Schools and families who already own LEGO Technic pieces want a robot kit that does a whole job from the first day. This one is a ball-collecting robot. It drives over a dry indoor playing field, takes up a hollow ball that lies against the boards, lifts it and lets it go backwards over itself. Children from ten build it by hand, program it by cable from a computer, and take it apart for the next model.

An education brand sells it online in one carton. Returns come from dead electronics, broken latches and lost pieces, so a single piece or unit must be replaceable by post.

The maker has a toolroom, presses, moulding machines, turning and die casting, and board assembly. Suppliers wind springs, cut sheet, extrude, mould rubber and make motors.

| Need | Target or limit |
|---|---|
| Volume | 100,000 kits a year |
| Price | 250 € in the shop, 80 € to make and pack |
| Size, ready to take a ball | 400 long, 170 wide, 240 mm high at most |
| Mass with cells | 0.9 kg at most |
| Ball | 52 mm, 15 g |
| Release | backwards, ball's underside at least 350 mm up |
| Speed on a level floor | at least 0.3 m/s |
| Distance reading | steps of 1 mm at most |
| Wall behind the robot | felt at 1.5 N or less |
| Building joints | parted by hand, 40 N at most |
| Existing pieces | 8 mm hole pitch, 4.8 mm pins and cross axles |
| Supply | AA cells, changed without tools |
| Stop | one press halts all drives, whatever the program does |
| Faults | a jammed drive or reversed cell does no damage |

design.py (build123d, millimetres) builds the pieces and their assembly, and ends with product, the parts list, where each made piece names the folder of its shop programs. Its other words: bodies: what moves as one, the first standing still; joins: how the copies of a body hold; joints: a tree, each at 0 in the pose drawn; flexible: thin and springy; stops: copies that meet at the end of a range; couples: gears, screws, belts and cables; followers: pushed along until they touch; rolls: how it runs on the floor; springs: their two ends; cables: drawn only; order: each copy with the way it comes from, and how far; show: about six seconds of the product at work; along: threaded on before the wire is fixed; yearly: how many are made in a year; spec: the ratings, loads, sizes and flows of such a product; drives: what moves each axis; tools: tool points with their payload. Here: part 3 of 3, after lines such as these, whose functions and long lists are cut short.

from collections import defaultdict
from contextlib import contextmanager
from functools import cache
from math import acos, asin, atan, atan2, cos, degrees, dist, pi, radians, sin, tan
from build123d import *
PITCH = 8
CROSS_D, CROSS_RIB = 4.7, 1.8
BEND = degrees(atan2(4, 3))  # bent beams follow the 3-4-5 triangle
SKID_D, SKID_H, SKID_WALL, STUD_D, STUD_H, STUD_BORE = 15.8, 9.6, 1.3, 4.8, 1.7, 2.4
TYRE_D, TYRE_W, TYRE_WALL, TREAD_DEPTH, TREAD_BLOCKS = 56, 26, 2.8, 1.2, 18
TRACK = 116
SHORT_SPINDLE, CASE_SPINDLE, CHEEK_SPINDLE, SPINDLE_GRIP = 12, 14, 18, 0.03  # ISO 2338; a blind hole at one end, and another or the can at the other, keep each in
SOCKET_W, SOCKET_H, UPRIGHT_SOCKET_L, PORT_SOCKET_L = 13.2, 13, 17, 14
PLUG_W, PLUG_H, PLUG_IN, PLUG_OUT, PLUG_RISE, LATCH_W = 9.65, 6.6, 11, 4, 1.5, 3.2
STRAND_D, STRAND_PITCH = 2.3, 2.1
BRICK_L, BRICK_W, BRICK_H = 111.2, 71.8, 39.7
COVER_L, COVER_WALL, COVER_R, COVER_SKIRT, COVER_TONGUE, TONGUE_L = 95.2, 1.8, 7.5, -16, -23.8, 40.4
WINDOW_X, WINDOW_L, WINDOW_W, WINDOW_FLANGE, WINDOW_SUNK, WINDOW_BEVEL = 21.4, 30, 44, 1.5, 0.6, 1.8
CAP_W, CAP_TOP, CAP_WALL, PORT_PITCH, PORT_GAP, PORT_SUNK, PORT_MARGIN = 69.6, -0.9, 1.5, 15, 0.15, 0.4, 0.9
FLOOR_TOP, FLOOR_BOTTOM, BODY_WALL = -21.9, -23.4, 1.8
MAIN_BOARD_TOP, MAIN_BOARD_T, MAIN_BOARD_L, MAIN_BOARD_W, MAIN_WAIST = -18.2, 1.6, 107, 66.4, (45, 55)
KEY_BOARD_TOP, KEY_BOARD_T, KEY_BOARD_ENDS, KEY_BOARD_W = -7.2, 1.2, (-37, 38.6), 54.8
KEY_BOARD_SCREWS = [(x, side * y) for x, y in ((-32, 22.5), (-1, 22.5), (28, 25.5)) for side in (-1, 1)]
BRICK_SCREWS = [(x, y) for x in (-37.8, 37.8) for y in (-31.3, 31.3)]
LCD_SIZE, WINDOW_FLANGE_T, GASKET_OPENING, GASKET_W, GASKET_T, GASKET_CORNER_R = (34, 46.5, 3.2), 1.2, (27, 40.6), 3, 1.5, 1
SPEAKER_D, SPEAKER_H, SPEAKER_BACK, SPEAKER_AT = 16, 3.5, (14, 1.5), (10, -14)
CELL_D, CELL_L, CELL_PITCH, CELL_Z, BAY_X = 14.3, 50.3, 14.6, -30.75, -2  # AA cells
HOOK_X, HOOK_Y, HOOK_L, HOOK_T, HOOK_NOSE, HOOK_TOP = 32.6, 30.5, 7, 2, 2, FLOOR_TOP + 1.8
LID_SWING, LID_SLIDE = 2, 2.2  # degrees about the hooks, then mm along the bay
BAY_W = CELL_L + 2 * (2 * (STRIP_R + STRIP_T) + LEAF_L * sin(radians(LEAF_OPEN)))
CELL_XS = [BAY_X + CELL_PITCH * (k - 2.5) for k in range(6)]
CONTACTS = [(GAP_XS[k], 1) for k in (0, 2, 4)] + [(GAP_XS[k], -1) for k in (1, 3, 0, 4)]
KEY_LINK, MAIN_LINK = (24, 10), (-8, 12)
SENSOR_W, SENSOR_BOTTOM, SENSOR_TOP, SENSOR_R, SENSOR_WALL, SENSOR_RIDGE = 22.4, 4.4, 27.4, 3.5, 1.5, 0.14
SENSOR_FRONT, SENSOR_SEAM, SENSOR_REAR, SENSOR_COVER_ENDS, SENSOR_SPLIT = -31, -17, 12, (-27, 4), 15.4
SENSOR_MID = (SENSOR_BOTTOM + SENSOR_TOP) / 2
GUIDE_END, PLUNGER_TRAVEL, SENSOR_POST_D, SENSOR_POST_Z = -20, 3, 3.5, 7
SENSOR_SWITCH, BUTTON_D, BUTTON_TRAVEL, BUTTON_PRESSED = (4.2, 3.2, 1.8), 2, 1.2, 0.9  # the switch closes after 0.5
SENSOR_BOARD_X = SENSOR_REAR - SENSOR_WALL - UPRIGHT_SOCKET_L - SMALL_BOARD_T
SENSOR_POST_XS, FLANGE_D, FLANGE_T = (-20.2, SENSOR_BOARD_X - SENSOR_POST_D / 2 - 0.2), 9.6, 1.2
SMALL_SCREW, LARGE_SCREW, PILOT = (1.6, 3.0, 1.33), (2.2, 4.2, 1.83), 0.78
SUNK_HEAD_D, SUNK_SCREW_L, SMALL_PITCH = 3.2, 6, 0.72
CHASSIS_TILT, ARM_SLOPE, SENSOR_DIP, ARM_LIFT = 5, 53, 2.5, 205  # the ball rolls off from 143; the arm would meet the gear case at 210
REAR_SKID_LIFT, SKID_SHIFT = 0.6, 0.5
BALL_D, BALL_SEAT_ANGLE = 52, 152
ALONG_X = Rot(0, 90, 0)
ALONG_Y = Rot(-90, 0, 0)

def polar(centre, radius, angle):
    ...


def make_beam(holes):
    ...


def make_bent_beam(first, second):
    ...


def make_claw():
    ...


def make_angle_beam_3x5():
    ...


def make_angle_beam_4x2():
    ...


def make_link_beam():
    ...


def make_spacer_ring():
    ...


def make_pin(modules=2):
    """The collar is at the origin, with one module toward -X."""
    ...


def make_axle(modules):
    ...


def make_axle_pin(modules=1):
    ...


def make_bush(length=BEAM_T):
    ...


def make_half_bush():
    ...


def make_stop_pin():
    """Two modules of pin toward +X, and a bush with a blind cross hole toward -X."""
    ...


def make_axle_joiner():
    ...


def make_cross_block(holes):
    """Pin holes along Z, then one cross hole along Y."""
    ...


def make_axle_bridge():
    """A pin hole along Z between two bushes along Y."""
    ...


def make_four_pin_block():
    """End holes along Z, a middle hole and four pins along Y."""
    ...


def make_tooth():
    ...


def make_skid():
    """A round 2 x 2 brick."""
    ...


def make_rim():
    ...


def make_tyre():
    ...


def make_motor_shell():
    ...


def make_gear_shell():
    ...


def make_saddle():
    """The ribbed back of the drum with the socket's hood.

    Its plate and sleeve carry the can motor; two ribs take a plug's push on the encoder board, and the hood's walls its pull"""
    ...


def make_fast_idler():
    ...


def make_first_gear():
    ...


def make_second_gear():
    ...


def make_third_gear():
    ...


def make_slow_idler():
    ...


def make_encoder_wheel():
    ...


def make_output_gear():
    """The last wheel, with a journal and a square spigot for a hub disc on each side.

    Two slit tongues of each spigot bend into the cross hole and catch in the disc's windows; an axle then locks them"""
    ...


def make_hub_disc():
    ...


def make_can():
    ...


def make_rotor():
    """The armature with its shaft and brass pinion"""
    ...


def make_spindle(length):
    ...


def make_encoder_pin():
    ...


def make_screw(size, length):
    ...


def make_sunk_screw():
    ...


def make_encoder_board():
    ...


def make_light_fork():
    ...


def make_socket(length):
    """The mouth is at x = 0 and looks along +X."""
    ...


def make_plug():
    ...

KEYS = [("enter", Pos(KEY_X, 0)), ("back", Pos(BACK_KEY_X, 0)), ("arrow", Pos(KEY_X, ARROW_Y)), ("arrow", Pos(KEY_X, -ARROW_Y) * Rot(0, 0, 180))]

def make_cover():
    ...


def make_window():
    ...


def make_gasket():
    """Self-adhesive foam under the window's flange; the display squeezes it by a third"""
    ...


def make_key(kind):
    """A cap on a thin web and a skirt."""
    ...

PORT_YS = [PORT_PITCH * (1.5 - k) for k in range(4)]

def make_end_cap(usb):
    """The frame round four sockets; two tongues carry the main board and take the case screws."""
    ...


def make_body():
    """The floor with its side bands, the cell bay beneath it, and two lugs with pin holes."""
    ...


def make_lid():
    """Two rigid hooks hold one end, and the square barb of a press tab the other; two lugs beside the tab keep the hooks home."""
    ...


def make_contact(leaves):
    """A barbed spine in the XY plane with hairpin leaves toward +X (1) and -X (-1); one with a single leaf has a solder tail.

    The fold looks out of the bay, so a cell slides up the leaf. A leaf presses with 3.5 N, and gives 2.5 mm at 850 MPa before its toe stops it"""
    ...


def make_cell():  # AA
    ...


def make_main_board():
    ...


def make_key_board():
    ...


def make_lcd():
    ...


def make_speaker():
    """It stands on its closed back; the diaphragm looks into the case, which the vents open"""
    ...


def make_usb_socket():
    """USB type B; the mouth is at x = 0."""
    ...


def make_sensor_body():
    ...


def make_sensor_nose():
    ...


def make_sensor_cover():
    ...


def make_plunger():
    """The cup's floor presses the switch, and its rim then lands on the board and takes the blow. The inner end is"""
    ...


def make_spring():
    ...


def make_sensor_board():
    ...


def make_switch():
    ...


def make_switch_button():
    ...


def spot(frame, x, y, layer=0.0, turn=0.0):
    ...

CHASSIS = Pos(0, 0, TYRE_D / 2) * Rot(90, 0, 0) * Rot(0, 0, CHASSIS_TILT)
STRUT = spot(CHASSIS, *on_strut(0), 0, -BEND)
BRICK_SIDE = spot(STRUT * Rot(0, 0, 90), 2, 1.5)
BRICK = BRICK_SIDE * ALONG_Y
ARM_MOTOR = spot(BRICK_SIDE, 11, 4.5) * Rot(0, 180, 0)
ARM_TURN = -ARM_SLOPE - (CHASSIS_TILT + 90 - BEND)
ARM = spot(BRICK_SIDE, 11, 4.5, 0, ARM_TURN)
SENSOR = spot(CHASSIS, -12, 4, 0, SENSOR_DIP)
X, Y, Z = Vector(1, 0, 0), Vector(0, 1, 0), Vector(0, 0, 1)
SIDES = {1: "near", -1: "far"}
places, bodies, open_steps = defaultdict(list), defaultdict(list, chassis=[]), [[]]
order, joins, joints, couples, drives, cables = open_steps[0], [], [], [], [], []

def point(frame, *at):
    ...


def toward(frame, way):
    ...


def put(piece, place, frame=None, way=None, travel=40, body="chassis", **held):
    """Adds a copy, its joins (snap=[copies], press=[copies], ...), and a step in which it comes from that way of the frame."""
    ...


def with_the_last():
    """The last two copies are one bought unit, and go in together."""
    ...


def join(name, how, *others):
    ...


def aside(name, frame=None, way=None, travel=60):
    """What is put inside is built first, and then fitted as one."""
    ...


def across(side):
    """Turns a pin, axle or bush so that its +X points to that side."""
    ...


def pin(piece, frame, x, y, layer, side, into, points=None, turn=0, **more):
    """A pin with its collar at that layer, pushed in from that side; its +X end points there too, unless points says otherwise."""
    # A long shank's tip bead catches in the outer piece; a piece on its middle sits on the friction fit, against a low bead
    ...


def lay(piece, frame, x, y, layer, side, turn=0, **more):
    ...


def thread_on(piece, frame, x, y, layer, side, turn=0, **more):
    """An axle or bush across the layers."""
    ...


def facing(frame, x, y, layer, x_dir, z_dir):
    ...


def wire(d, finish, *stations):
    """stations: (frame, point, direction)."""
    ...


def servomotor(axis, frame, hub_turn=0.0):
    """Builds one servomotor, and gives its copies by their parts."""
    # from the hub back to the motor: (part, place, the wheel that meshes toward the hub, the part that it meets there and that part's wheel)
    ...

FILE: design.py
def controller():
    """Builds the controller, and gives its cover and the (socket, mouth) of its ports."""
    ports = {}
    body = put("Controller body", BRICK)
    contacts = [put(f"{kind} contact", BRICK * Location(Plane((x, side * BAY_W / 2, CELL_Z), -X * side, -Y * side)), BRICK, -Z, 25, press=[body])
                for (x, side), kind in zip(CONTACTS, ["Bridge"] * 5 + ["Minus", "Plus"])]
    with aside("main board", BRICK, Z, 30):
        board = put("Main board", BRICK * Pos(0, 0, MAIN_BOARD_TOP - MAIN_BOARD_T))
        for end, names in ((BRICK, ("A", "B", "C", "USB")), (BRICK * Rot(0, 0, 180), "4321")):
            for name, y in zip(names, PORT_YS):
                mouth = end * Pos(BRICK_L / 2 - PORT_SUNK, y, MAIN_BOARD_TOP + (name != "USB") * SOCKET_H / 2)
                ports[name] = put("USB socket" if name == "USB" else "Port socket", mouth, BRICK, Z, 20, solder=[board]), mouth
            cap = put("Motor end cap" if "A" in names else "Sensor end cap", end, end, X, 25)
    join(board, "solder", *contacts[-2:])  # from above, before the cover goes on
    with aside("cover", BRICK, Z, 30):
        cover = put("Controller cover", BRICK)
        window = put("Window", BRICK, BRICK, -Z, 25)
        put("Display gasket", BRICK * Pos(WINDOW_X, 0, -COVER_WALL - WINDOW_FLANGE_T - GASKET_T), BRICK, -Z, 25, glue=[window])
        for kind, place in KEYS:
            put(f"{kind.capitalize()} key", BRICK * place, BRICK, -Z, 26)
        with aside("key board", BRICK, -Z, 25):
            keys = put("Key board", BRICK * Pos(0, 0, KEY_BOARD_TOP - KEY_BOARD_T))
            put("LCD", BRICK * Pos(WINDOW_X, 0, KEY_BOARD_TOP), BRICK, Z, 10, solder=[keys])
            put("Speaker", BRICK * Pos(*SPEAKER_AT, KEY_BOARD_TOP - KEY_BOARD_T) * Rot(180, 0, 0), BRICK, -Z, 10, solder=[keys])
        for at in KEY_BOARD_SCREWS:
            put("Screw 1.6x6", BRICK * Pos(*at, KEY_BOARD_TOP - KEY_BOARD_T) * Rot(180, 0, 0), BRICK, -Z, 25)
    for at in BRICK_SCREWS:
        put("Screw 2.2x13", BRICK * Pos(*at, FLOOR_BOTTOM) * Rot(180, 0, 0), BRICK, -Z, 32)
    for k, x in enumerate(CELL_XS):
        put("Cell", BRICK * Pos(x, 0, CELL_Z) * Rot(-90 * (-1) ** k, 0, 0) * Pos(0, 0, -CELL_L / 2), BRICK, -Z, 20)
    # With its tab pressed, the lid swings out about its hooks, slides off them and lifts away
    put("Battery lid", BRICK, snap=[cap])
    open_steps[-1][-1] |= {"turn": {"at": point(BRICK, HOOK_X, 0, FLOOR_TOP), "axis": toward(BRICK, -Y), "angle": LID_SWING},
                           "path": [toward(BRICK, -X * LID_SLIDE), toward(BRICK, -Z * 22)]}
    # The twelve-core ribbon lies in a loop, so that it can be plugged in with the cover lifted
    ribbon = [((*KEY_LINK, KEY_BOARD_TOP - KEY_BOARD_T), -Z), ((24, 3, -14.5), -Y), ((17, -3, -13.5), -X), ((0, -3, -12), -X), ((-8, 5, -11), Y), ((*MAIN_LINK, MAIN_BOARD_TOP), -Z)]
    wire(1, "light grey plastic", *[(BRICK, at, way) for at, way in ribbon])
    return cover, ports


def touch_sensor():
    axis = SENSOR * Pos(0, SENSOR_MID)
    body = put("Sensor body", SENSOR)
    mouth = axis * Pos(SENSOR_REAR - SENSOR_WALL, 0) * ALONG_Y
    with aside("sensor board", SENSOR, -X, 32):
        board = put("Sensor board", axis * Pos(SENSOR_BOARD_X, 0) * ALONG_X)
        socket = put("Upright socket", mouth, SENSOR, X, 10, solder=[board])
        switch = axis * Pos(SENSOR_BOARD_X, 0) * Rot(0, -90, 0)
        put("Switch", switch, SENSOR, -X, 10, solder=[board])
        put("Switch button", switch, body="button")
        with_the_last()
    with aside("sensor nose", SENSOR, -X, 25):
        put("Sensor nose", SENSOR)
        put("Plunger", axis, SENSOR, X, 25, "plunger")
        put("Spring", axis * Pos(GUIDE_END + FLANGE_T, 0) * ALONG_X, SENSOR, X, 20)
    put("Sensor cover", SENSOR, SENSOR, Y, 25)
    for x in SENSOR_POST_XS:
        for side in SIDES:
            put("Sunk screw 1.6x6", SENSOR * Pos(x, SENSOR_BOTTOM, side * SENSOR_POST_Z) * Rot(90, 0, 0), SENSOR, -Y, 18)
    return body, socket, mouth


def floor_under(x):
    """The floor's height in the chassis under the rear rim of a skid at x, in pitches."""
    return -(TYRE_D / 2 + (x * PITCH - SKID_D / 2) * sin(radians(CHASSIS_TILT))) / cos(radians(CHASSIS_TILT)) / PITCH


HINGE_WAY = {"near wheel": [0, 1, 0], "far wheel": [0, 1, 0], "arm": [0, -1, 0]}

spine = put("Beam 15", spot(CHASSIS, -6, -1))
spine_pins = [pin("Pin", CHASSIS, x, -1, -0.5, -1, [spine]) for x in (-6, -2)]
knee = lay("Bent beam 3x7", CHASSIS, *polar((-10, 3), 3, -BEND), -1, -1, -BEND, snap=spine_pins)
stay_pin = pin("Long pin", CHASSIS, -3, -1, 0.5, 1, [knee], -1, press=[spine])
knee_pins = [pin("Pin", CHASSIS, *polar((-10, 3), 4, -BEND), -0.5, 1, [knee]),
             put("Grey axle pin", spot(CHASSIS, *polar((-10, 3), 3, -BEND), -0.5, -BEND) * across(1), CHASSIS, Z, press=[knee])]
outrigger = put("Bent beam 4x6", spot(CHASSIS, -13, 3) * Rot(180, 0, 0), CHASSIS, Z, snap=knee_pins)
knee_axle = thread_on("Axle 3", CHASSIS, -7, -1, -1, -1, -BEND, press=[outrigger])
lay("Tooth", CHASSIS, -7, -1, -2, -1, 180 - BEND, press=[knee_axle])

post_pins = [pin(kind, CHASSIS, x, 3, 0.5, 1, [], -1, press=[outrigger]) for kind, x in (("Long pin", -12), ("Grey long pin", -11))]
hanger_axles = []
for side in SIDES:
    hanger = lay("Cross block 3", CHASSIS, -11, 3, side, side, -90, snap=[post_pins[1]])
    hanger_axles.append(put("Axle 3", spot(CHASSIS, -12, 1, side), CHASSIS, -X, press=[hanger]))
with aside("rear skid", CHASSIS, -X):
    put("Axle bridge", facing(CHASSIS, -12, 1, 0, Z, Y), press=hanger_axles)
    stem = put("Axle 4", facing(CHASSIS, -12, 0, 0, Y, Z), CHASSIS, -Y)
    for way in (1, -1):
        put("Half bush", facing(CHASSIS, -12, 1 + 0.75 * way, 0, Y, Z), CHASSIS, Y * way, 25, press=[stem])
    put("Skid", facing(CHASSIS, -12, floor_under(-12) + REAR_SKID_LIFT / PITCH, 0, X, Y), CHASSIS, -Y, 20, press=[stem])
for side, axle in zip(SIDES, hanger_axles):
    put("Cross block 3", spot(CHASSIS, -13, 3, side, -90), CHASSIS, -X, press=[axle])
tip_axle = thread_on("Axle 4", CHASSIS, -13, 3, 0.5, 1, press=[outrigger])
lay("Tooth", CHASSIS, -13, 3, 2, 1, -90, press=[tip_axle])
with aside("sensor", CHASSIS, Y):
    sensor, sensor_socket, sensor_mouth_at = touch_sensor()
    sensor_pin = pin("Long pin", CHASSIS, -12, 4, 0.5, 1, [], -1, press=[sensor])
for side in SIDES:
    lay("Beam 3", CHASSIS, -12, 4, side, side, -90, snap=[sensor_pin, post_pins[0]])

# Drive motors, with two ties between their upper lugs; a stay from the rear tie down to the spine makes a triangle that carries the tail
TIE_XS = (1, 3)
motors, lug_pins, tie_pins = {}, {}, {}
for side, x in ((1, 7), (-1, 8)):
    lug_pins[side] = [pin("Long pin", CHASSIS, x, -1, 0.5 * side, side, [spine])]
    spacer = lay("Beam 3", CHASSIS, 7, -1, side, side, press=lug_pins[side])
    lug_pins[side].append(pin("Pin", CHASSIS, 9, -1, 1.5 * side, side, [spacer]))
for side in (-1, 1):
    with aside(f"{SIDES[side]} motor", CHASSIS, Z * side):
        motor = motors[f"{SIDES[side]} wheel"] = servomotor(f"{SIDES[side]} wheel", spot(CHASSIS, 0, 0, 3 * side))
        tie_pins[side] = [pin("Stop pin", CHASSIS, x, 2, 2.5 * side, -side, [motor["shells"][-side]], side, press=[motor["shells"][side]]) for x in TIE_XS]
    join(motor["shells"][-side], "snap", *lug_pins[side])
    if side < 0:
        ties = [thread_on("Black axle 4", CHASSIS, x, 2, 0, 1, press=[socket]) for x, socket in zip(TIE_XS, tie_pins[side])]
        for x, tie, layers in zip(TIE_XS, ties, ((-1, 0), (-1, 0, 1))):
            for layer in layers:
                thread_on("Black bush", CHASSIS, x, 2, layer, 1, press=[tie])
        lay("Beam 7", CHASSIS, TIE_XS[0], 2, 1, 1, 270 - BEND, snap=[stay_pin])
for tie, socket in zip(ties, tie_pins[1]):
    join(tie, "press", socket)

# Front skid, under the motors' tails
tail_pins = [put("Long pin", facing(CHASSIS, 11, 0.5, 2 * side, -Y, X), CHASSIS, -Y, snap=[motors[f"{SIDES[side]} wheel"]["shells"][-side]]) for side in SIDES]
tail_beams = [put("Beam 5", facing(CHASSIS, 11, y, -2, Z, Y), CHASSIS, -Y, **{how: tail_pins}) for y, how in ((0, "press"), (-1, "snap"))]
nose_block = put("Four-pin block", facing(CHASSIS, 11, -2, 0, Z, X), CHASSIS, -Y, snap=[tail_beams[1]])
shift, nose_axles = SKID_SHIFT / PITCH, []
for side in SIDES:
    bumper = put("Cross block 2", facing(CHASSIS, 11, -3, side, Z * side, Y), CHASSIS, -Y, 20, snap=[nose_block])
    stub = put("Black axle 2", spot(CHASSIS, 10.5, -3, 2 * side), CHASSIS, X, press=[bumper])
    put("Black bush", spot(CHASSIS, 10, -3, 2 * side), CHASSIS, -X, 20, press=[stub])
    nose_axles.append(put("Black axle 5", spot(CHASSIS, 12 + shift, -2, side), CHASSIS, X, 45))
    put("Black bush", spot(CHASSIS, 10, -2, side), CHASSIS, -X, 20, press=[nose_axles[-1]])
with aside("front skid", CHASSIS, X):
    bridge = put("Axle bridge", facing(CHASSIS, 12 + shift, -2, 0, Z, Y), press=nose_axles)
    stem = put("Long axle pin", facing(CHASSIS, 12 + shift, -2.5, 0, Y, Z), CHASSIS, -Y, snap=[bridge])
    put("Half bush", facing(CHASSIS, 12 + shift, -2.75, 0, Y, Z), CHASSIS, -Y, 25, press=[stem])
    put("Skid", facing(CHASSIS, 12 + shift, floor_under(12 + shift), 0, X, Y), CHASSIS, -Y, 20, press=[stem])
put("Beam 3", facing(CHASSIS, 13 + shift, -2, -1, Z, X), CHASSIS, X)
front_bridge = put("Axle bridge", facing(CHASSIS, 14 + shift, -2, 0, Z, Y), CHASSIS, X, press=nose_axles)
front_pin = put("Pin", facing(CHASSIS, 14 + shift, -1.5, 0, Y, X), CHASSIS, Y, snap=[front_bridge])
put("Spacer ring", facing(CHASSIS, 14 + shift, -1, 0, X, Y), CHASSIS, Y, snap=[front_pin])

# Side frames and the controller between them
# To change the cells, the leads of ports B, C and 1 are unplugged and four stop pins are pulled by their bushes: the controller lifts off with its struts and the arm
strut_seats = {}
for side in (-1, 1):
    shells = motors[f"{SIDES[side]} wheel"]["shells"]
    lug_pin = pin("Long pin", CHASSIS, 2, 2, 3.5 * side, side, [shells[-side]], press=[shells[side]])
    rail = lay("Beam 5", CHASSIS, 0, 2, 4 * side, side, snap=tie_pins[side], press=[lug_pin])
    rail_pins = [pin("Pin", CHASSIS, x, 2, 4.5 * side, side, [rail]) for x in (0, 4)]
    lay("Beam 3", CHASSIS, 0, 2, 5 * side, side, -90, snap=rail_pins[:1])
    foot_pins = [pin("Pin", CHASSIS, x, -1, 4.5 * side, side, [shells[side]]) for x in (8, 9)]
    strut_seats[side] = {6: lay("Angle beam 4x2", CHASSIS, 1, 2, 5 * side, side, snap=[lug_pin, rail_pins[1]]),
                         11: lay("Beam 3", CHASSIS, 7, -1, 5 * side, side, snap=foot_pins)}
struts = {}

with aside("controller on its struts", STRUT, -X, 110):
    with aside("controller"):
        cover, ports = controller()
    for side in SIDES:
        with aside(f"{SIDES[side]} struts", CHASSIS, Z * side):
            struts[side] = put("Beam 13", spot(STRUT, 0, 0, 6 * side))
            brick_pins = [pin("Long pin", STRUT, k, 0, 5.5 * side, -side, [struts[side]], turn=90) for k in (0, 1)]
            doubler_pin = pin("Pin", STRUT, 5, 0, 5.5 * side, -side, [struts[side]])
            lay("Beam 5", STRUT, 1, 0, 5 * side, -side, snap=[brick_pins[1], doubler_pin])
        join(cover, "snap", *brick_pins)
for side, seats in strut_seats.items():
    for k, seat in seats.items():
        pin("Stop pin", STRUT, k, 0, 6.5 * side, side, [struts[side], seat], -side)


def tower_side(side):
    """Three beams square to the controller's face, tied by two four-pin blocks; gives the two axle joiners."""
    with aside(f"{SIDES[side]} tower", BRICK_SIDE, Z * side):
        blocks, stops = [], []
        long_beam = put("Beam 9", spot(BRICK_SIDE, 2, -2.5, 5 * side, 90))
        for y in (0.5, 1.5):
            blocks.append(put("Four-pin block", facing(BRICK_SIDE, 3, y, 6 * side, X, Y), BRICK_SIDE, Z * side, snap=[long_beam]))
            stops.append(pin("Stop pin", BRICK_SIDE, 3, y, 6.5 * side, side, blocks[-1:], -side))
        middle, last = (lay("Beam 5", BRICK_SIDE, x, -0.5, 5 * side, -side, 90, snap=held) for x, held in ((3, stops), (4, blocks)))
        for x, y, carrier in ((2, -2.5, long_beam), (2, -1.5, long_beam), (2, -0.5, long_beam), (3, -0.5, middle), (4, -0.5, last)):
            pin("Pin", BRICK_SIDE, x, y, 4.5 * side, -side, [carrier, cover], turn=90)
        joiners = []
        for x, carrier in ((2, long_beam), (4, last)):
            stub = pin("Axle pin", BRICK_SIDE, x, 3.5, 4.5 * side, -side, [carrier], side)
            joiners.append(thread_on("Axle joiner", BRICK_SIDE, x, 3.5, 3.5 * side, -side, press=[stub]))
    return joiners


# Tower and arm motor
mounts = [thread_on("Axle 7", BRICK_SIDE, x, 3.5, 0, 1, travel=70, press=[joiner]) for x, joiner in zip((2, 4), tower_side(-1))]
link = lay("Link beam", BRICK_SIDE, 3, 3.5, -2, 1, 180, travel=55)
thread_on("Bush", BRICK_SIDE, 4, 3.5, -2, 1, travel=55, press=mounts[1:])
with aside("arm motor", BRICK_SIDE, Z, 70):
    arm_motor = motors["arm"] = servomotor("arm", ARM_MOTOR, -ARM_TURN)
for x, axle in zip((2, 4), mounts):
    thread_on("Bush", BRICK_SIDE, x, 3.5, 2, 1, press=[axle])
for axle, joiner in zip(mounts, tower_side(1)):
    join(axle, "press", joiner)
tower_axle = thread_on("Black axle 12", BRICK_SIDE, 3, 3.5, 0, 1, travel=110, press=[link])
for side in SIDES:
    thread_on("Half bush", BRICK_SIDE, 3, 3.5, 5.75 * side, side, press=[tower_axle])

# Arm: each half is built flat and pushed onto the hub
TINE_TIP = polar((30, 0), 3, BEND)
BALL_SEAT = polar(TINE_TIP, (BALL_D + CROSS_D) / 2 / PITCH, BALL_SEAT_ANGLE)  # on the tines' axle, against the claws
thread_on("Axle 5", ARM, 0, 0, 0, 1, body="arm", press=[arm_motor["output"]])
for side in (-1, 1):
    hub = [arm_motor["discs"][-side]]
    hub_pins = [pin("Pin", ARM, -1, 0, 1.5 * side, side, hub, body="arm"), pin("Long pin", ARM, 1, 0, 1.5 * side, side, hub, body="arm")]
    with aside(f"{SIDES[side]} arm", ARM, Z * side):
        inner = put("Beam 15", spot(ARM, 2, 0, side), body="arm")
        laps = [pin("Pin", ARM, x, 0, 1.5 * side, side, [inner], body="arm") for x in (2, 6, 9, 12, 14, 16)]
        lay("Beam 15", ARM, -1, 0, 2 * side, side, body="arm", snap=laps[:4] + hub_pins[:1], press=hub_pins[1:])
        lower = lay("Beam 13", ARM, 14, 0, 2 * side, side, body="arm", snap=laps[4:])
        claw_pin = pin("Stop pin", ARM, 21, 0, 2.5 * side, side, [lower], -side, body="arm")
        claw = lay("Claw", ARM, 17, 0, side, -side, body="arm", snap=[claw_pin])
        splice_pins = [pin(kind, ARM, x, 0, 2.5 * side, side, [lower], body="arm") for kind, x in (("Pin", 24), ("Long pin", 25))]
        splice = lay("Beam 7", ARM, 24, 0, 3 * side, side, body="arm", snap=splice_pins)
        tine_pins = [pin("Pin", ARM, x, 0, 2.5 * side, -side, [splice], body="arm") for x in (28, 30)]
        tine = lay("Bent beam 4x4", ARM, 27, 0, 2 * side, -side, body="arm", snap=tine_pins)
        guard_pin = pin("Long pin", ARM, 27, 0, 3.5 * side, side, [splice], body="arm")
        lay("Angle beam 3x5", ARM, 25, 0, 4 * side, side, body="arm", snap=[splice_pins[1], guard_pin])
    if side < 0:
        claw_axle = thread_on("Axle 7", ARM, 17, 0, 0, 1, travel=60, body="arm")
        tine_axle = thread_on("Axle 5", ARM, *TINE_TIP, 0, 1, BEND, travel=60, body="arm")
    join(claw_axle, "press", claw)
    join(tine_axle, "press", tine)
    thread_on("Bush", ARM, 17, 0, 3 * side, side, body="arm", press=[claw_axle])

# Wheels
tyres = {}
for side, name in SIDES.items():
    wheel, layer = f"{name} wheel", side * TRACK / 2 / PITCH
    axle = thread_on("Black axle 8", CHASSIS, 0, 0, 5.5 * side, side, travel=70, body=wheel, press=[motors[wheel]["output"]])
    thread_on("Half bush", CHASSIS, 0, 0, 5.75 * side, side, body=wheel, press=[axle])
    with aside(wheel, CHASSIS, Z * side):
        rim = put("Rim", spot(CHASSIS, 0, 0, layer), body=wheel, press=[axle])
        tyres[wheel] = lay("Tyre", CHASSIS, 0, 0, layer, side, body=wheel, press=[rim])
    thread_on("Bush", CHASSIS, 0, 0, 9 * side, side, body=wheel, press=[axle])


def lead(first, second, route, turns_over=()):
    """Plugs a flat six-core cable into two (socket, mouth); route is in the controller's frame.

    Every lead is straight through, contact 1 to contact 1. turns_over: the points of the route along which it makes half a turn to meet the second plug so."""
    ends = []
    for socket, mouth in (first, second):
        put("Plug", mouth, mouth, X, 18, snap=[socket])
        ends.append((Vector(point(mouth, PLUG_OUT, 0, PLUG_RISE)), Vector(toward(mouth, X))))
    points = [ends[0][0], *(Vector(point(BRICK, *at)) for at in route), ends[1][0]]
    ways = [ends[0][1], *(((b - a).normalized() + (c - b).normalized()).normalized() for a, b, c in zip(points, points[1:], points[2:])), -ends[1][1]]
    widths = [Y]  # the cable's width follows its bends, and twists evenly to lie across the second plug
    for way in ways[1:]:
        widths.append((widths[-1] - way * way.dot(widths[-1])).normalized())
    twist = degrees(atan(widths[-1].cross(Y).dot(ways[-1]) / widths[-1].Y)) / (len(ways) - 1)
    widths = [width.rotate(Axis((0, 0, 0), way), k * twist + sum(180 / len(turns_over) for n in turns_over if n <= k)) for k, (width, way) in enumerate(zip(widths, ways))]
    for pair in (-1, 0, 1):
        wire(STRAND_D, "black rubber", *[(Pos(), at + width * pair * STRAND_PITCH, way) for at, way, width in zip(points, ways, widths)])


lead((sensor_socket, sensor_mouth_at), ports["1"],
     [(-66, -6, 28), (-38, -23, 32), (-19, -33, 36), (-2, -42, 45), (16, -47, 52), (36, -48, 51), (50, -45, 43), (55, -38, 30), (51, -30, 19), (42, -22, 13), (26, -14, 11),
      (10, -6, 12), (-6, 6, 14), (-23, 20, 16), (-42, 30, 20), (-61, 34, 21), (-80, 32, 16), (-86, 25, 1), (-77, 22, -9)], turns_over=range(12, 17))
lead((motors["near wheel"]["socket"], motors["near wheel"]["mouth"]), ports["C"],  # once round the near tower
     [(46, -25, -105), (53, -27, -97), (49, -35, -73), (38, -39, -56), (22, -42, -39), (12, -43, -25), (8, -42, -14), (8, -38, -2), (12, -32, 5), (24, -26, 11), (37, -28, 12),
      (44, -35, 9), (44, -47, 0), (36, -54, -6), (24, -55, -7), (12, -50, -3), (7, -43, 3), (7, -34, 9), (13, -25, 13), (24, -17, 16), (34, -13, 21), (45, -11, 23),
      (60, -11, 17), (70, -11, 4), (68, -9, -6)])
lead((motors["far wheel"]["socket"], motors["far wheel"]["mouth"]), ports["B"],
     [(46, 25, -105), (52, 26, -97), (45, 29, -79), (28, 37, -62), (12, 44, -45), (2, 46, -21), (4, 40, -4), (9, 33, 3), (18, 22, 10), (28, 15, 16), (41, 11, 21),
      (53, 10, 22), (65, 9, 16), (71, 8, 4), (68, 8, -6)])
lead((motors["arm"]["socket"], motors["arm"]["mouth"]), ports["A"],
     [(-22, 2, 52), (-27, 5, 42), (-25, 11, 33), (-14, 20, 27), (-1, 26, 20), (14, 28, 15), (30, 27, 16), (43, 26, 22), (58, 27, 29), (70, 29, 26), (76, 29, 15), (73, 26, 3),
      (68, 23, -6)], turns_over=range(5, 9))


def copies(piece, shape):
    return [place * shape for place in places[piece]]


if __name__ == "__main__":
    assembly = Compound(children=[
        *copies("Beam 3", make_beam(3)),  # Beam 3
        *copies("Beam 5", make_beam(5)),  # Beam 5
        *copies("Beam 7", make_beam(7)),  # Beam 7
        *copies("Beam 9", make_beam(9)),  # Beam 9
        *copies("Beam 13", make_beam(13)),  # Beam 13
        *copies("Beam 15", make_beam(15)),  # Beam 15
        *copies("Bent beam 3x7", make_bent_beam(3, 7)),  # Bent beam 3x7
        *copies("Bent beam 4x4", make_bent_beam(4, 4)),  # Bent beam 4x4
        *copies("Bent beam 4x6", make_bent_beam(4, 6)),  # Bent beam 4x6
        *copies("Claw", make_claw()),  # Claw
        *copies("Angle beam 3x5", make_angle_beam_3x5()),  # Angle beam 3x5
        *copies("Angle beam 4x2", make_angle_beam_4x2()),  # Angle beam 4x2
        *copies("Link beam", make_link_beam()),  # Link beam
        *copies("Spacer ring", make_spacer_ring()),  # Spacer ring
        *copies("Pin", make_pin()),  # Pin
        *copies("Long pin", make_pin(3)),  # Long pin
        *copies("Grey long pin", make_pin(3)),  # Grey long pin
        *copies("Axle pin", make_axle_pin()),  # Axle pin
        *copies("Grey axle pin", make_axle_pin()),  # Grey axle pin
        *copies("Long axle pin", make_axle_pin(2)),  # Long axle pin
        *copies("Stop pin", make_stop_pin()),  # Stop pin
        *copies("Axle 3", make_axle(3)),  # Axle 3
        *copies("Axle 4", make_axle(4)),  # Axle 4
        *copies("Axle 5", make_axle(5)),  # Axle 5
        *copies("Axle 7", make_axle(7)),  # Axle 7
        *copies("Black axle 2", make_axle(2)),  # Black axle 2
        *copies("Black axle 4", make_axle(4)),  # Black axle 4
        *copies("Black axle 5", make_axle(5)),  # Black axle 5
        *copies("Black axle 8", make_axle(8)),  # Black axle 8
        *copies("Black axle 12", make_axle(12)),  # Black axle 12
        *copies("Bush", make_bush()),  # Bush
        *copies("Black bush", make_bush()),  # Black bush
        *copies("Half bush", make_half_bush()),  # Half bush
        *copies("Axle joiner", make_axle_joiner()),  # Axle joiner
        *copies("Cross block 2", make_cross_block(1)),  # Cross block 2
        *copies("Cross block 3", make_cross_block(2)),  # Cross block 3
        *copies("Axle bridge", make_axle_bridge()),  # Axle bridge
        *copies("Four-pin block", make_four_pin_block()),  # Four-pin block
        *copies("Tooth", make_tooth()),  # Tooth
        *copies("Skid", make_skid()),  # Skid
        *copies("Rim", make_rim()),  # Rim
        *copies("Tyre", make_tyre()),  # Tyre
        *copies("Motor shell", make_motor_shell()),  # Motor shell
        *copies("Gear shell", make_gear_shell()),  # Gear shell
        *copies("Saddle", make_saddle()),  # Saddle
        *copies("Hub disc", make_hub_disc()),  # Hub disc
        *copies("Output gear", make_output_gear()),  # Output gear
        *copies("Slow idler", make_slow_idler()),  # Slow idler
        *copies("Third gear", make_third_gear()),  # Third gear
        *copies("Second gear", make_second_gear()),  # Second gear
        *copies("First gear", make_first_gear()),  # First gear
        *copies("Fast idler", make_fast_idler()),  # Fast idler
        *copies("Encoder wheel", make_encoder_wheel()),  # Encoder wheel
        *copies("Encoder board", make_encoder_board()),  # Encoder board
        *copies("Controller cover", make_cover()),  # Controller cover
        *copies("Controller body", make_body()),  # Controller body
        *copies("Battery lid", make_lid()),  # Battery lid
        *copies("Motor end cap", make_end_cap(True)),  # Motor end cap
        *copies("Sensor end cap", make_end_cap(False)),  # Sensor end cap
        *copies("Window", make_window()),  # Window
        *copies("Display gasket", make_gasket()),  # Display gasket
        *copies("Enter key", make_key("enter")),  # Enter key
        *copies("Back key", make_key("back")),  # Back key
        *copies("Arrow key", make_key("arrow")),  # Arrow key
        *copies("Main board", make_main_board()),  # Main board
        *copies("Key board", make_key_board()),  # Key board
        *copies("Bridge contact", make_contact((1, -1))),  # Bridge contact
        *copies("Plus contact", make_contact((1,))),  # Plus contact
        *copies("Minus contact", make_contact((-1,))),  # Minus contact
        *copies("Sensor body", make_sensor_body()),  # Sensor body
        *copies("Sensor nose", make_sensor_nose()),  # Sensor nose
        *copies("Sensor cover", make_sensor_cover()),  # Sensor cover
        *copies("Plunger", make_plunger()),  # Plunger
        *copies("Spring", make_spring()),  # Spring
        *copies("Sensor board", make_sensor_board()),  # Sensor board
        *copies("Motor can", make_can()),  # Motor can
        *copies("Motor rotor", make_rotor()),  # Motor rotor
        *copies("Spindle 12", make_spindle(SHORT_SPINDLE)),  # Spindle 12
        *copies("Spindle 14", make_spindle(CASE_SPINDLE)),  # Spindle 14
        *copies("Spindle 18", make_spindle(CHEEK_SPINDLE)),  # Spindle 18
        *copies("Encoder pin", make_encoder_pin()),  # Encoder pin
        *copies("Screw 1.6x6", make_screw(SMALL_SCREW, 6)),  # Screw 1.6x6
        *copies("Screw 1.6x12", make_screw(SMALL_SCREW, 12)),  # Screw 1.6x12
        *copies("Screw 1.6x16", make_screw(SMALL_SCREW, 16)),  # Screw 1.6x16
        *copies("Screw 2.2x13", make_screw(LARGE_SCREW, 13)),  # Screw 2.2x13
        *copies("Sunk screw 1.6x6", make_sunk_screw()),  # Sunk screw 1.6x6
        *copies("Light fork", make_light_fork()),  # Light fork
        *copies("Upright socket", make_socket(UPRIGHT_SOCKET_L)),  # Upright socket
        *copies("Port socket", make_socket(PORT_SOCKET_L)),  # Port socket
        *copies("Plug", make_plug()),  # Plug
        *copies("USB socket", make_usb_socket()),  # USB socket
        *copies("LCD", make_lcd()),  # LCD
        *copies("Speaker", make_speaker()),  # Speaker
        *copies("Switch", make_switch()),  # Switch
        *copies("Switch button", make_switch_button()),  # Switch button
        *copies("Cell", make_cell()),  # Cell
    ])

DARK_GREY, CASE_GREY, LIGHT_GREY, WHITE, IVORY = "#6b7274 plastic", "#778280 plastic", "#b4b9bd plastic", "#f4f4f4 plastic", "#e9e4d2 plastic"
BLACK, ORANGE, YELLOW, BLUE = "#151517 plastic", "#f8791b plastic", "#f0dc28 plastic", "#2f7fd6 plastic"
CAN_MOTOR = "brushed DC can motor 9 V, 8200 rpm, 2 A stalled, with 10-tooth pinion"
PUSH_SWITCH = "detector push switch 4.2 x 3.2, normally open, spring return, 0.35 N at most, 1.2 mm travel, 12 V 50 mA"
PLUNGER_AXIS = SENSOR * Pos(0, SENSOR_MID)

product = {
    "name": "LEGO Mindstorms NXT ball robot",
    "yearly": 100000,
    "pieces": {
        "Beam 3": {"folder": "beam_3", "material": "ABS", "finish": DARK_GREY},
        "Beam 5": {"folder": "beam_5", "material": "ABS", "finish": DARK_GREY},
        "Beam 7": {"folder": "beam_7", "material": "ABS", "finish": DARK_GREY},
        "Beam 9": {"folder": "beam_9", "material": "ABS", "finish": DARK_GREY},
        "Beam 13": {"folder": "beam_13", "material": "ABS", "finish": DARK_GREY},
        "Beam 15": {"folder": "beam_15", "material": "ABS", "finish": DARK_GREY},
        "Bent beam 3x7": {"folder": "bent_beam_3x7", "material": "ABS", "finish": DARK_GREY},
        "Bent beam 4x4": {"folder": "bent_beam_4x4", "material": "ABS", "finish": DARK_GREY},
        "Bent beam 4x6": {"folder": "bent_beam_4x6", "material": "ABS", "finish": DARK_GREY},
        "Claw": {"folder": "claw", "material": "ABS", "finish": DARK_GREY},
        "Angle beam 3x5": {"folder": "angle_beam_3x5", "material": "ABS", "finish": DARK_GREY},
        "Angle beam 4x2": {"folder": "angle_beam_4x2", "material": "ABS", "finish": DARK_GREY},
        "Link beam": {"folder": "link_beam", "material": "ABS", "finish": DARK_GREY},
        "Spacer ring": {"folder": "spacer_ring", "material": "ABS", "finish": DARK_GREY},
        "Pin": {"folder": "pin", "material": "acetal (POM)", "finish": BLACK},
        "Long pin": {"folder": "long_pin", "material": "acetal (POM)", "finish": BLACK},
        "Grey long pin": {"folder": "long_pin", "material": "acetal (POM)", "finish": LIGHT_GREY},
        "Axle pin": {"folder": "axle_pin", "material": "acetal (POM)", "finish": BLUE},
        "Grey axle pin": {"folder": "axle_pin", "material": "acetal (POM)", "finish": LIGHT_GREY},
        "Long axle pin": {"folder": "long_axle_pin", "material": "acetal (POM)", "finish": LIGHT_GREY},
        "Stop pin": {"folder": "stop_pin", "material": "acetal (POM)", "finish": BLACK},
        "Axle 3": {"folder": "axle_3", "material": "acetal (POM)", "finish": LIGHT_GREY},
        "Axle 4": {"folder": "axle_4", "material": "acetal (POM)", "finish": LIGHT_GREY},
        "Axle 5": {"folder": "axle_5", "material": "acetal (POM)", "finish": LIGHT_GREY},
        "Axle 7": {"folder": "axle_7", "material": "acetal (POM)", "finish": LIGHT_GREY},
        "Black axle 2": {"folder": "axle_2", "material": "acetal (POM)", "finish": BLACK},
        "Black axle 4": {"folder": "axle_4", "material": "acetal (POM)", "finish": BLACK},
        "Black axle 5": {"folder": "axle_5", "material": "acetal (POM)", "finish": BLACK},
        "Black axle 8": {"folder": "axle_8", "material": "acetal (POM)", "finish": BLACK},
        "Black axle 12": {"folder": "axle_12", "material": "acetal (POM)", "finish": BLACK},
        "Bush": {"folder": "bush", "material": "ABS", "finish": LIGHT_GREY},
        "Black bush": {"folder": "bush", "material": "ABS", "finish": BLACK},
        "Half bush": {"folder": "half_bush", "material": "ABS", "finish": YELLOW},
        "Axle joiner": {"folder": "axle_joiner", "material": "ABS", "finish": BLACK},
        "Cross block 2": {"folder": "cross_block_2", "material": "ABS", "finish": LIGHT_GREY},
        "Cross block 3": {"folder": "cross_block_3", "material": "ABS", "finish": DARK_GREY},
        "Axle bridge": {"folder": "axle_bridge", "material": "ABS", "finish": BLACK},
        "Four-pin block": {"folder": "four_pin_block", "material": "acetal (POM)", "finish": LIGHT_GREY},
        "Tooth": {"folder": "tooth", "material": "ABS", "finish": ORANGE},
        "Skid": {"folder": "skid", "material": "ABS", "finish": BLACK},
        "Rim": {"folder": "rim", "material": "ABS", "finish": LIGHT_GREY},
        "Tyre": {"folder": "tyre", "material": "TPE", "finish": "black rubber"},
        "Motor shell": {"folder": "motor_shell", "material": "ABS", "finish": WHITE},
        "Gear shell": {"folder": "gear_shell", "material": "ABS", "finish": WHITE},
        "Saddle": {"folder": "saddle", "material": "ABS", "finish": CASE_GREY},
        "Hub disc": {"folder": "hub_disc", "material": "ABS", "finish": ORANGE},
        "Output gear": {"folder": "output_gear", "material": "acetal (POM)", "finish": ORANGE},
        "Slow idler": {"folder": "slow_idler", "material": "PA6-GF30", "finish": IVORY},
        "Third gear": {"folder": "third_gear", "material": "PA6-GF30", "finish": IVORY},
        "Second gear": {"folder": "second_gear", "material": "PA6-GF30", "finish": IVORY},
        "First gear": {"folder": "first_gear", "material": "acetal (POM)", "finish": IVORY},
        "Fast idler": {"folder": "fast_idler", "material": "PA6", "finish": IVORY},
        "Encoder wheel": {"folder": "encoder_wheel", "material": "PA6", "finish": BLACK},
        "Encoder board": {"folder": "encoder_board", "material": "FR4", "finish": "green plastic"},
        "Controller cover": {"folder": "controller_cover", "material": "ABS", "finish": WHITE},
        "Controller body": {"folder": "controller_body", "material": "ABS", "finish": CASE_GREY},
        "Battery lid": {"folder": "battery_lid", "material": "ABS", "finish": CASE_GREY},
        "Motor end cap": {"folder": "motor_end_cap", "material": "ABS", "finish": CASE_GREY},
        "Sensor end cap": {"folder": "sensor_end_cap", "material": "ABS", "finish": CASE_GREY},
        "Window": {"folder": "window", "material": "PC", "finish": "clear"},
        "Display gasket": {"folder": "display_gasket", "material": "foam", "finish": "black rubber"},
        "Enter key": {"folder": "enter_key", "material": "silicone", "finish": ORANGE},
        "Back key": {"folder": "back_key", "material": "silicone", "finish": DARK_GREY},
        "Arrow key": {"folder": "arrow_key", "material": "silicone", "finish": LIGHT_GREY},
        "Main board": {"folder": "main_board", "material": "FR4", "finish": "green plastic"},
        "Key board": {"folder": "key_board", "material": "FR4", "finish": "green plastic"},
        "Bridge contact": {"folder": "bridge_contact", "material": "stainless spring steel 301", "finish": "nickel", "flexible": True},
        "Plus contact": {"folder": "plus_contact", "material": "stainless spring steel 301", "finish": "nickel", "flexible": True},
        "Minus contact": {"folder": "minus_contact", "material": "stainless spring steel 301", "finish": "nickel", "flexible": True},
        "Sensor body": {"folder": "sensor_body", "material": "ABS", "finish": CASE_GREY},
        "Sensor nose": {"folder": "sensor_nose", "material": "ABS", "finish": CASE_GREY},
        "Sensor cover": {"folder": "sensor_cover", "material": "ABS", "finish": WHITE},
        "Plunger": {"folder": "plunger", "material": "acetal (POM)", "finish": ORANGE},
        "Spring": {"folder": "spring", "material": "stainless steel 304", "finish": "stainless steel"},
        "Sensor board": {"folder": "sensor_board", "material": "FR4", "finish": "green plastic"},
        "Motor can": {"bought": CAN_MOTOR, "material": "steel", "finish": "zinc steel", "grams": 26},
        "Motor rotor": {"bought": CAN_MOTOR, "material": "brass", "finish": "brass", "grams": 13},  # the pinion is brass, the rest iron and copper
        "Spindle 12": {"bought": "ISO2338 2x12"},
        "Spindle 14": {"bought": "ISO2338 2x14"},
        "Spindle 18": {"bought": "ISO2338 2x18"},
        "Encoder pin": {"bought": "round-head grooved pin 2 x 8 (ISO 8746)", "material": "steel", "finish": "zinc steel", "grams": 0.3},
        "Screw 1.6x6": {"bought": "TAPPING 1.6x6"},
        "Screw 1.6x12": {"bought": "TAPPING 1.6x12"},
        "Screw 1.6x16": {"bought": "TAPPING 1.6x16"},
        "Screw 2.2x13": {"bought": "TAPPING 2.2x13"},
        "Sunk screw 1.6x6": {"bought": "countersunk tapping screw for plastics 1.6x6", "material": "steel", "finish": "zinc steel", "grams": 0.1,
                             "threads": [{"male": True, "d": SMALL_SCREW[0], "pitch": -SMALL_PITCH, "from": [0, 0, (SMALL_SCREW[0] - SUNK_HEAD_D) / 2], "to": [0, 0, -SUNK_SCREW_L]}]},
        "Light fork": {"bought": "two-channel slotted photo interrupter", "material": "PC", "finish": BLACK, "grams": 0.3},
        "Upright socket": {"bought": "6P6C modular socket, offset latch, top entry, surface-mount with two through-hole legs, 2 A", "material": "PBT", "finish": DARK_GREY, "grams": 3},
        "Port socket": {"bought": "6P6C modular socket, offset latch, side entry, 2 A", "material": "PBT", "finish": DARK_GREY, "grams": 2.6},
        "Plug": {"bought": "6P6C modular plug, offset latch, 2 A, crimped on the cable", "material": "PC", "finish": "clear", "grams": 1.2},
        "USB socket": {"bought": "USB type B socket", "material": "steel", "finish": "nickel", "grams": 3.5},
        "LCD": {"bought": "LCD 100 x 64, 3.3 V, SPI", "material": "glass", "finish": "#7d8a62 plastic", "grams": 12},
        "Speaker": {"bought": "speaker 16 mm, 16 ohm, 0.3 W", "material": "steel", "finish": BLACK, "grams": 2},
        "Switch": {"bought": PUSH_SWITCH, "material": "PA6", "finish": BLACK, "grams": 0.1},
        "Switch button": {"bought": PUSH_SWITCH, "material": "PA6", "finish": IVORY, "grams": 0.01},
        "Cell": {"bought": "CELL AA", "material": "steel", "finish": BLACK, "grams": 23},
    },
    "bodies": dict(bodies),
    "joins": joins,
    "joints": [
        {"name": "arm", "type": "hinge", "on": "chassis", "moves": "arm", "at": point(ARM, 0, 0, 0), "axis": HINGE_WAY["arm"], "range": [0, ARM_LIFT]},
        *[{"name": wheel, "type": "hinge", "on": "chassis", "moves": wheel, "at": point(CHASSIS, 0, 0, 0), "axis": HINGE_WAY[wheel]} for wheel in tyres],
        {"name": "touch", "type": "slide", "on": "chassis", "moves": "plunger", "at": point(PLUNGER_AXIS, GUIDE_END, 0, 0), "axis": toward(SENSOR, X), "range": [0, PLUNGER_TRAVEL]},
        {"name": "button", "type": "slide", "on": "chassis", "moves": "button", "at": point(PLUNGER_AXIS, SENSOR_BOARD_X, 0, 0), "axis": toward(SENSOR, X), "range": [0, BUTTON_TRAVEL]},
        *joints,
    ],
    "couples": couples,
    "drives": drives,
    "stops": [{"joint": "touch", "at": 0, "between": ["Plunger-1", "Sensor nose-1"]}, {"joint": "touch", "at": PLUNGER_TRAVEL, "between": ["Plunger-1", "Sensor board-1"]}],
    "followers": [{"joint": "button", "between": ["Switch button-1", "Plunger-1"], "toward": -1}],
    "springs": [{"copy": "Spring-1", "from": ["plunger", point(PLUNGER_AXIS, GUIDE_END + FLANGE_T, 0, 0)], "to": ["chassis", point(PLUNGER_AXIS, SENSOR_BOARD_X, 0, 0)]}],
    "rolls": {"along": [1, 0, 0], "wheels": [[wheel, tyre] for wheel, tyre in tyres.items()]},
    "tools": [{"on": tine, "at": point(spot(ARM, *BALL_SEAT), 0, 0, 0), "payload_kg": 0.015}],
    # Supply: six AA cells, 9 V, through a 3 A resettable fuse, a transistor that blocks reversed cells, and a transistor switch on the main board.
    # The orange key switches on, and the helper processor holds the switch until it is told to let go, or reads that the cells are spent.
    # Rails: 9 V to three bridge chips, one a port (3 A each, chopping at 2 A, proof against a short circuit), and through 390 ohm to pin 1 of the sensor ports;
    # 5 V at 0.5 A from a step-down converter to the helper processor and the stop latch, which both work on down to 2.7 V; from it 4.3 V, limited to 0.2 A,
    # to encoders and sensors, and 3.3 V at 0.25 A to main processor, radio, display and speaker, by a low-drop regulator that holds down to 3.8 V at the cells.
    # Port A drives the arm motor, B the far and C the near wheel: each lead has two motor cores (2 A), ground, 4.3 V and two encoder channels.
    # A motor takes 0.55 A at its rated load; stalled it takes 2 A for a few seconds, until its own 0.75 A resettable fuse trips.
    # Port 1 reads the touch sensor. A ribbon feeds keys, display and speaker.
    # There are no brakes: the bridges short the windings, so that the arm only sinks. The dark key is the stop button:
    # it sets a latch that cuts all three drives and shorts their windings, whatever the program does, until the orange key is pressed.
    "cables": cables,
    "order": order,
    "show": [
        {"move": {"roll": 150}, "seconds": 1.2},
        {"move": {"arm": 70}, "seconds": 1},
        {"move": {"roll": 0}, "seconds": 1.2},
        {"move": {"touch": PLUNGER_TRAVEL}, "seconds": 0.2},
        {"move": {"arm": 170, "touch": 0}, "seconds": 1},
        {"move": {"arm": 0}, "seconds": 1.5},
    ],
    "spec": {"grams": 800, "volts": 9},
}
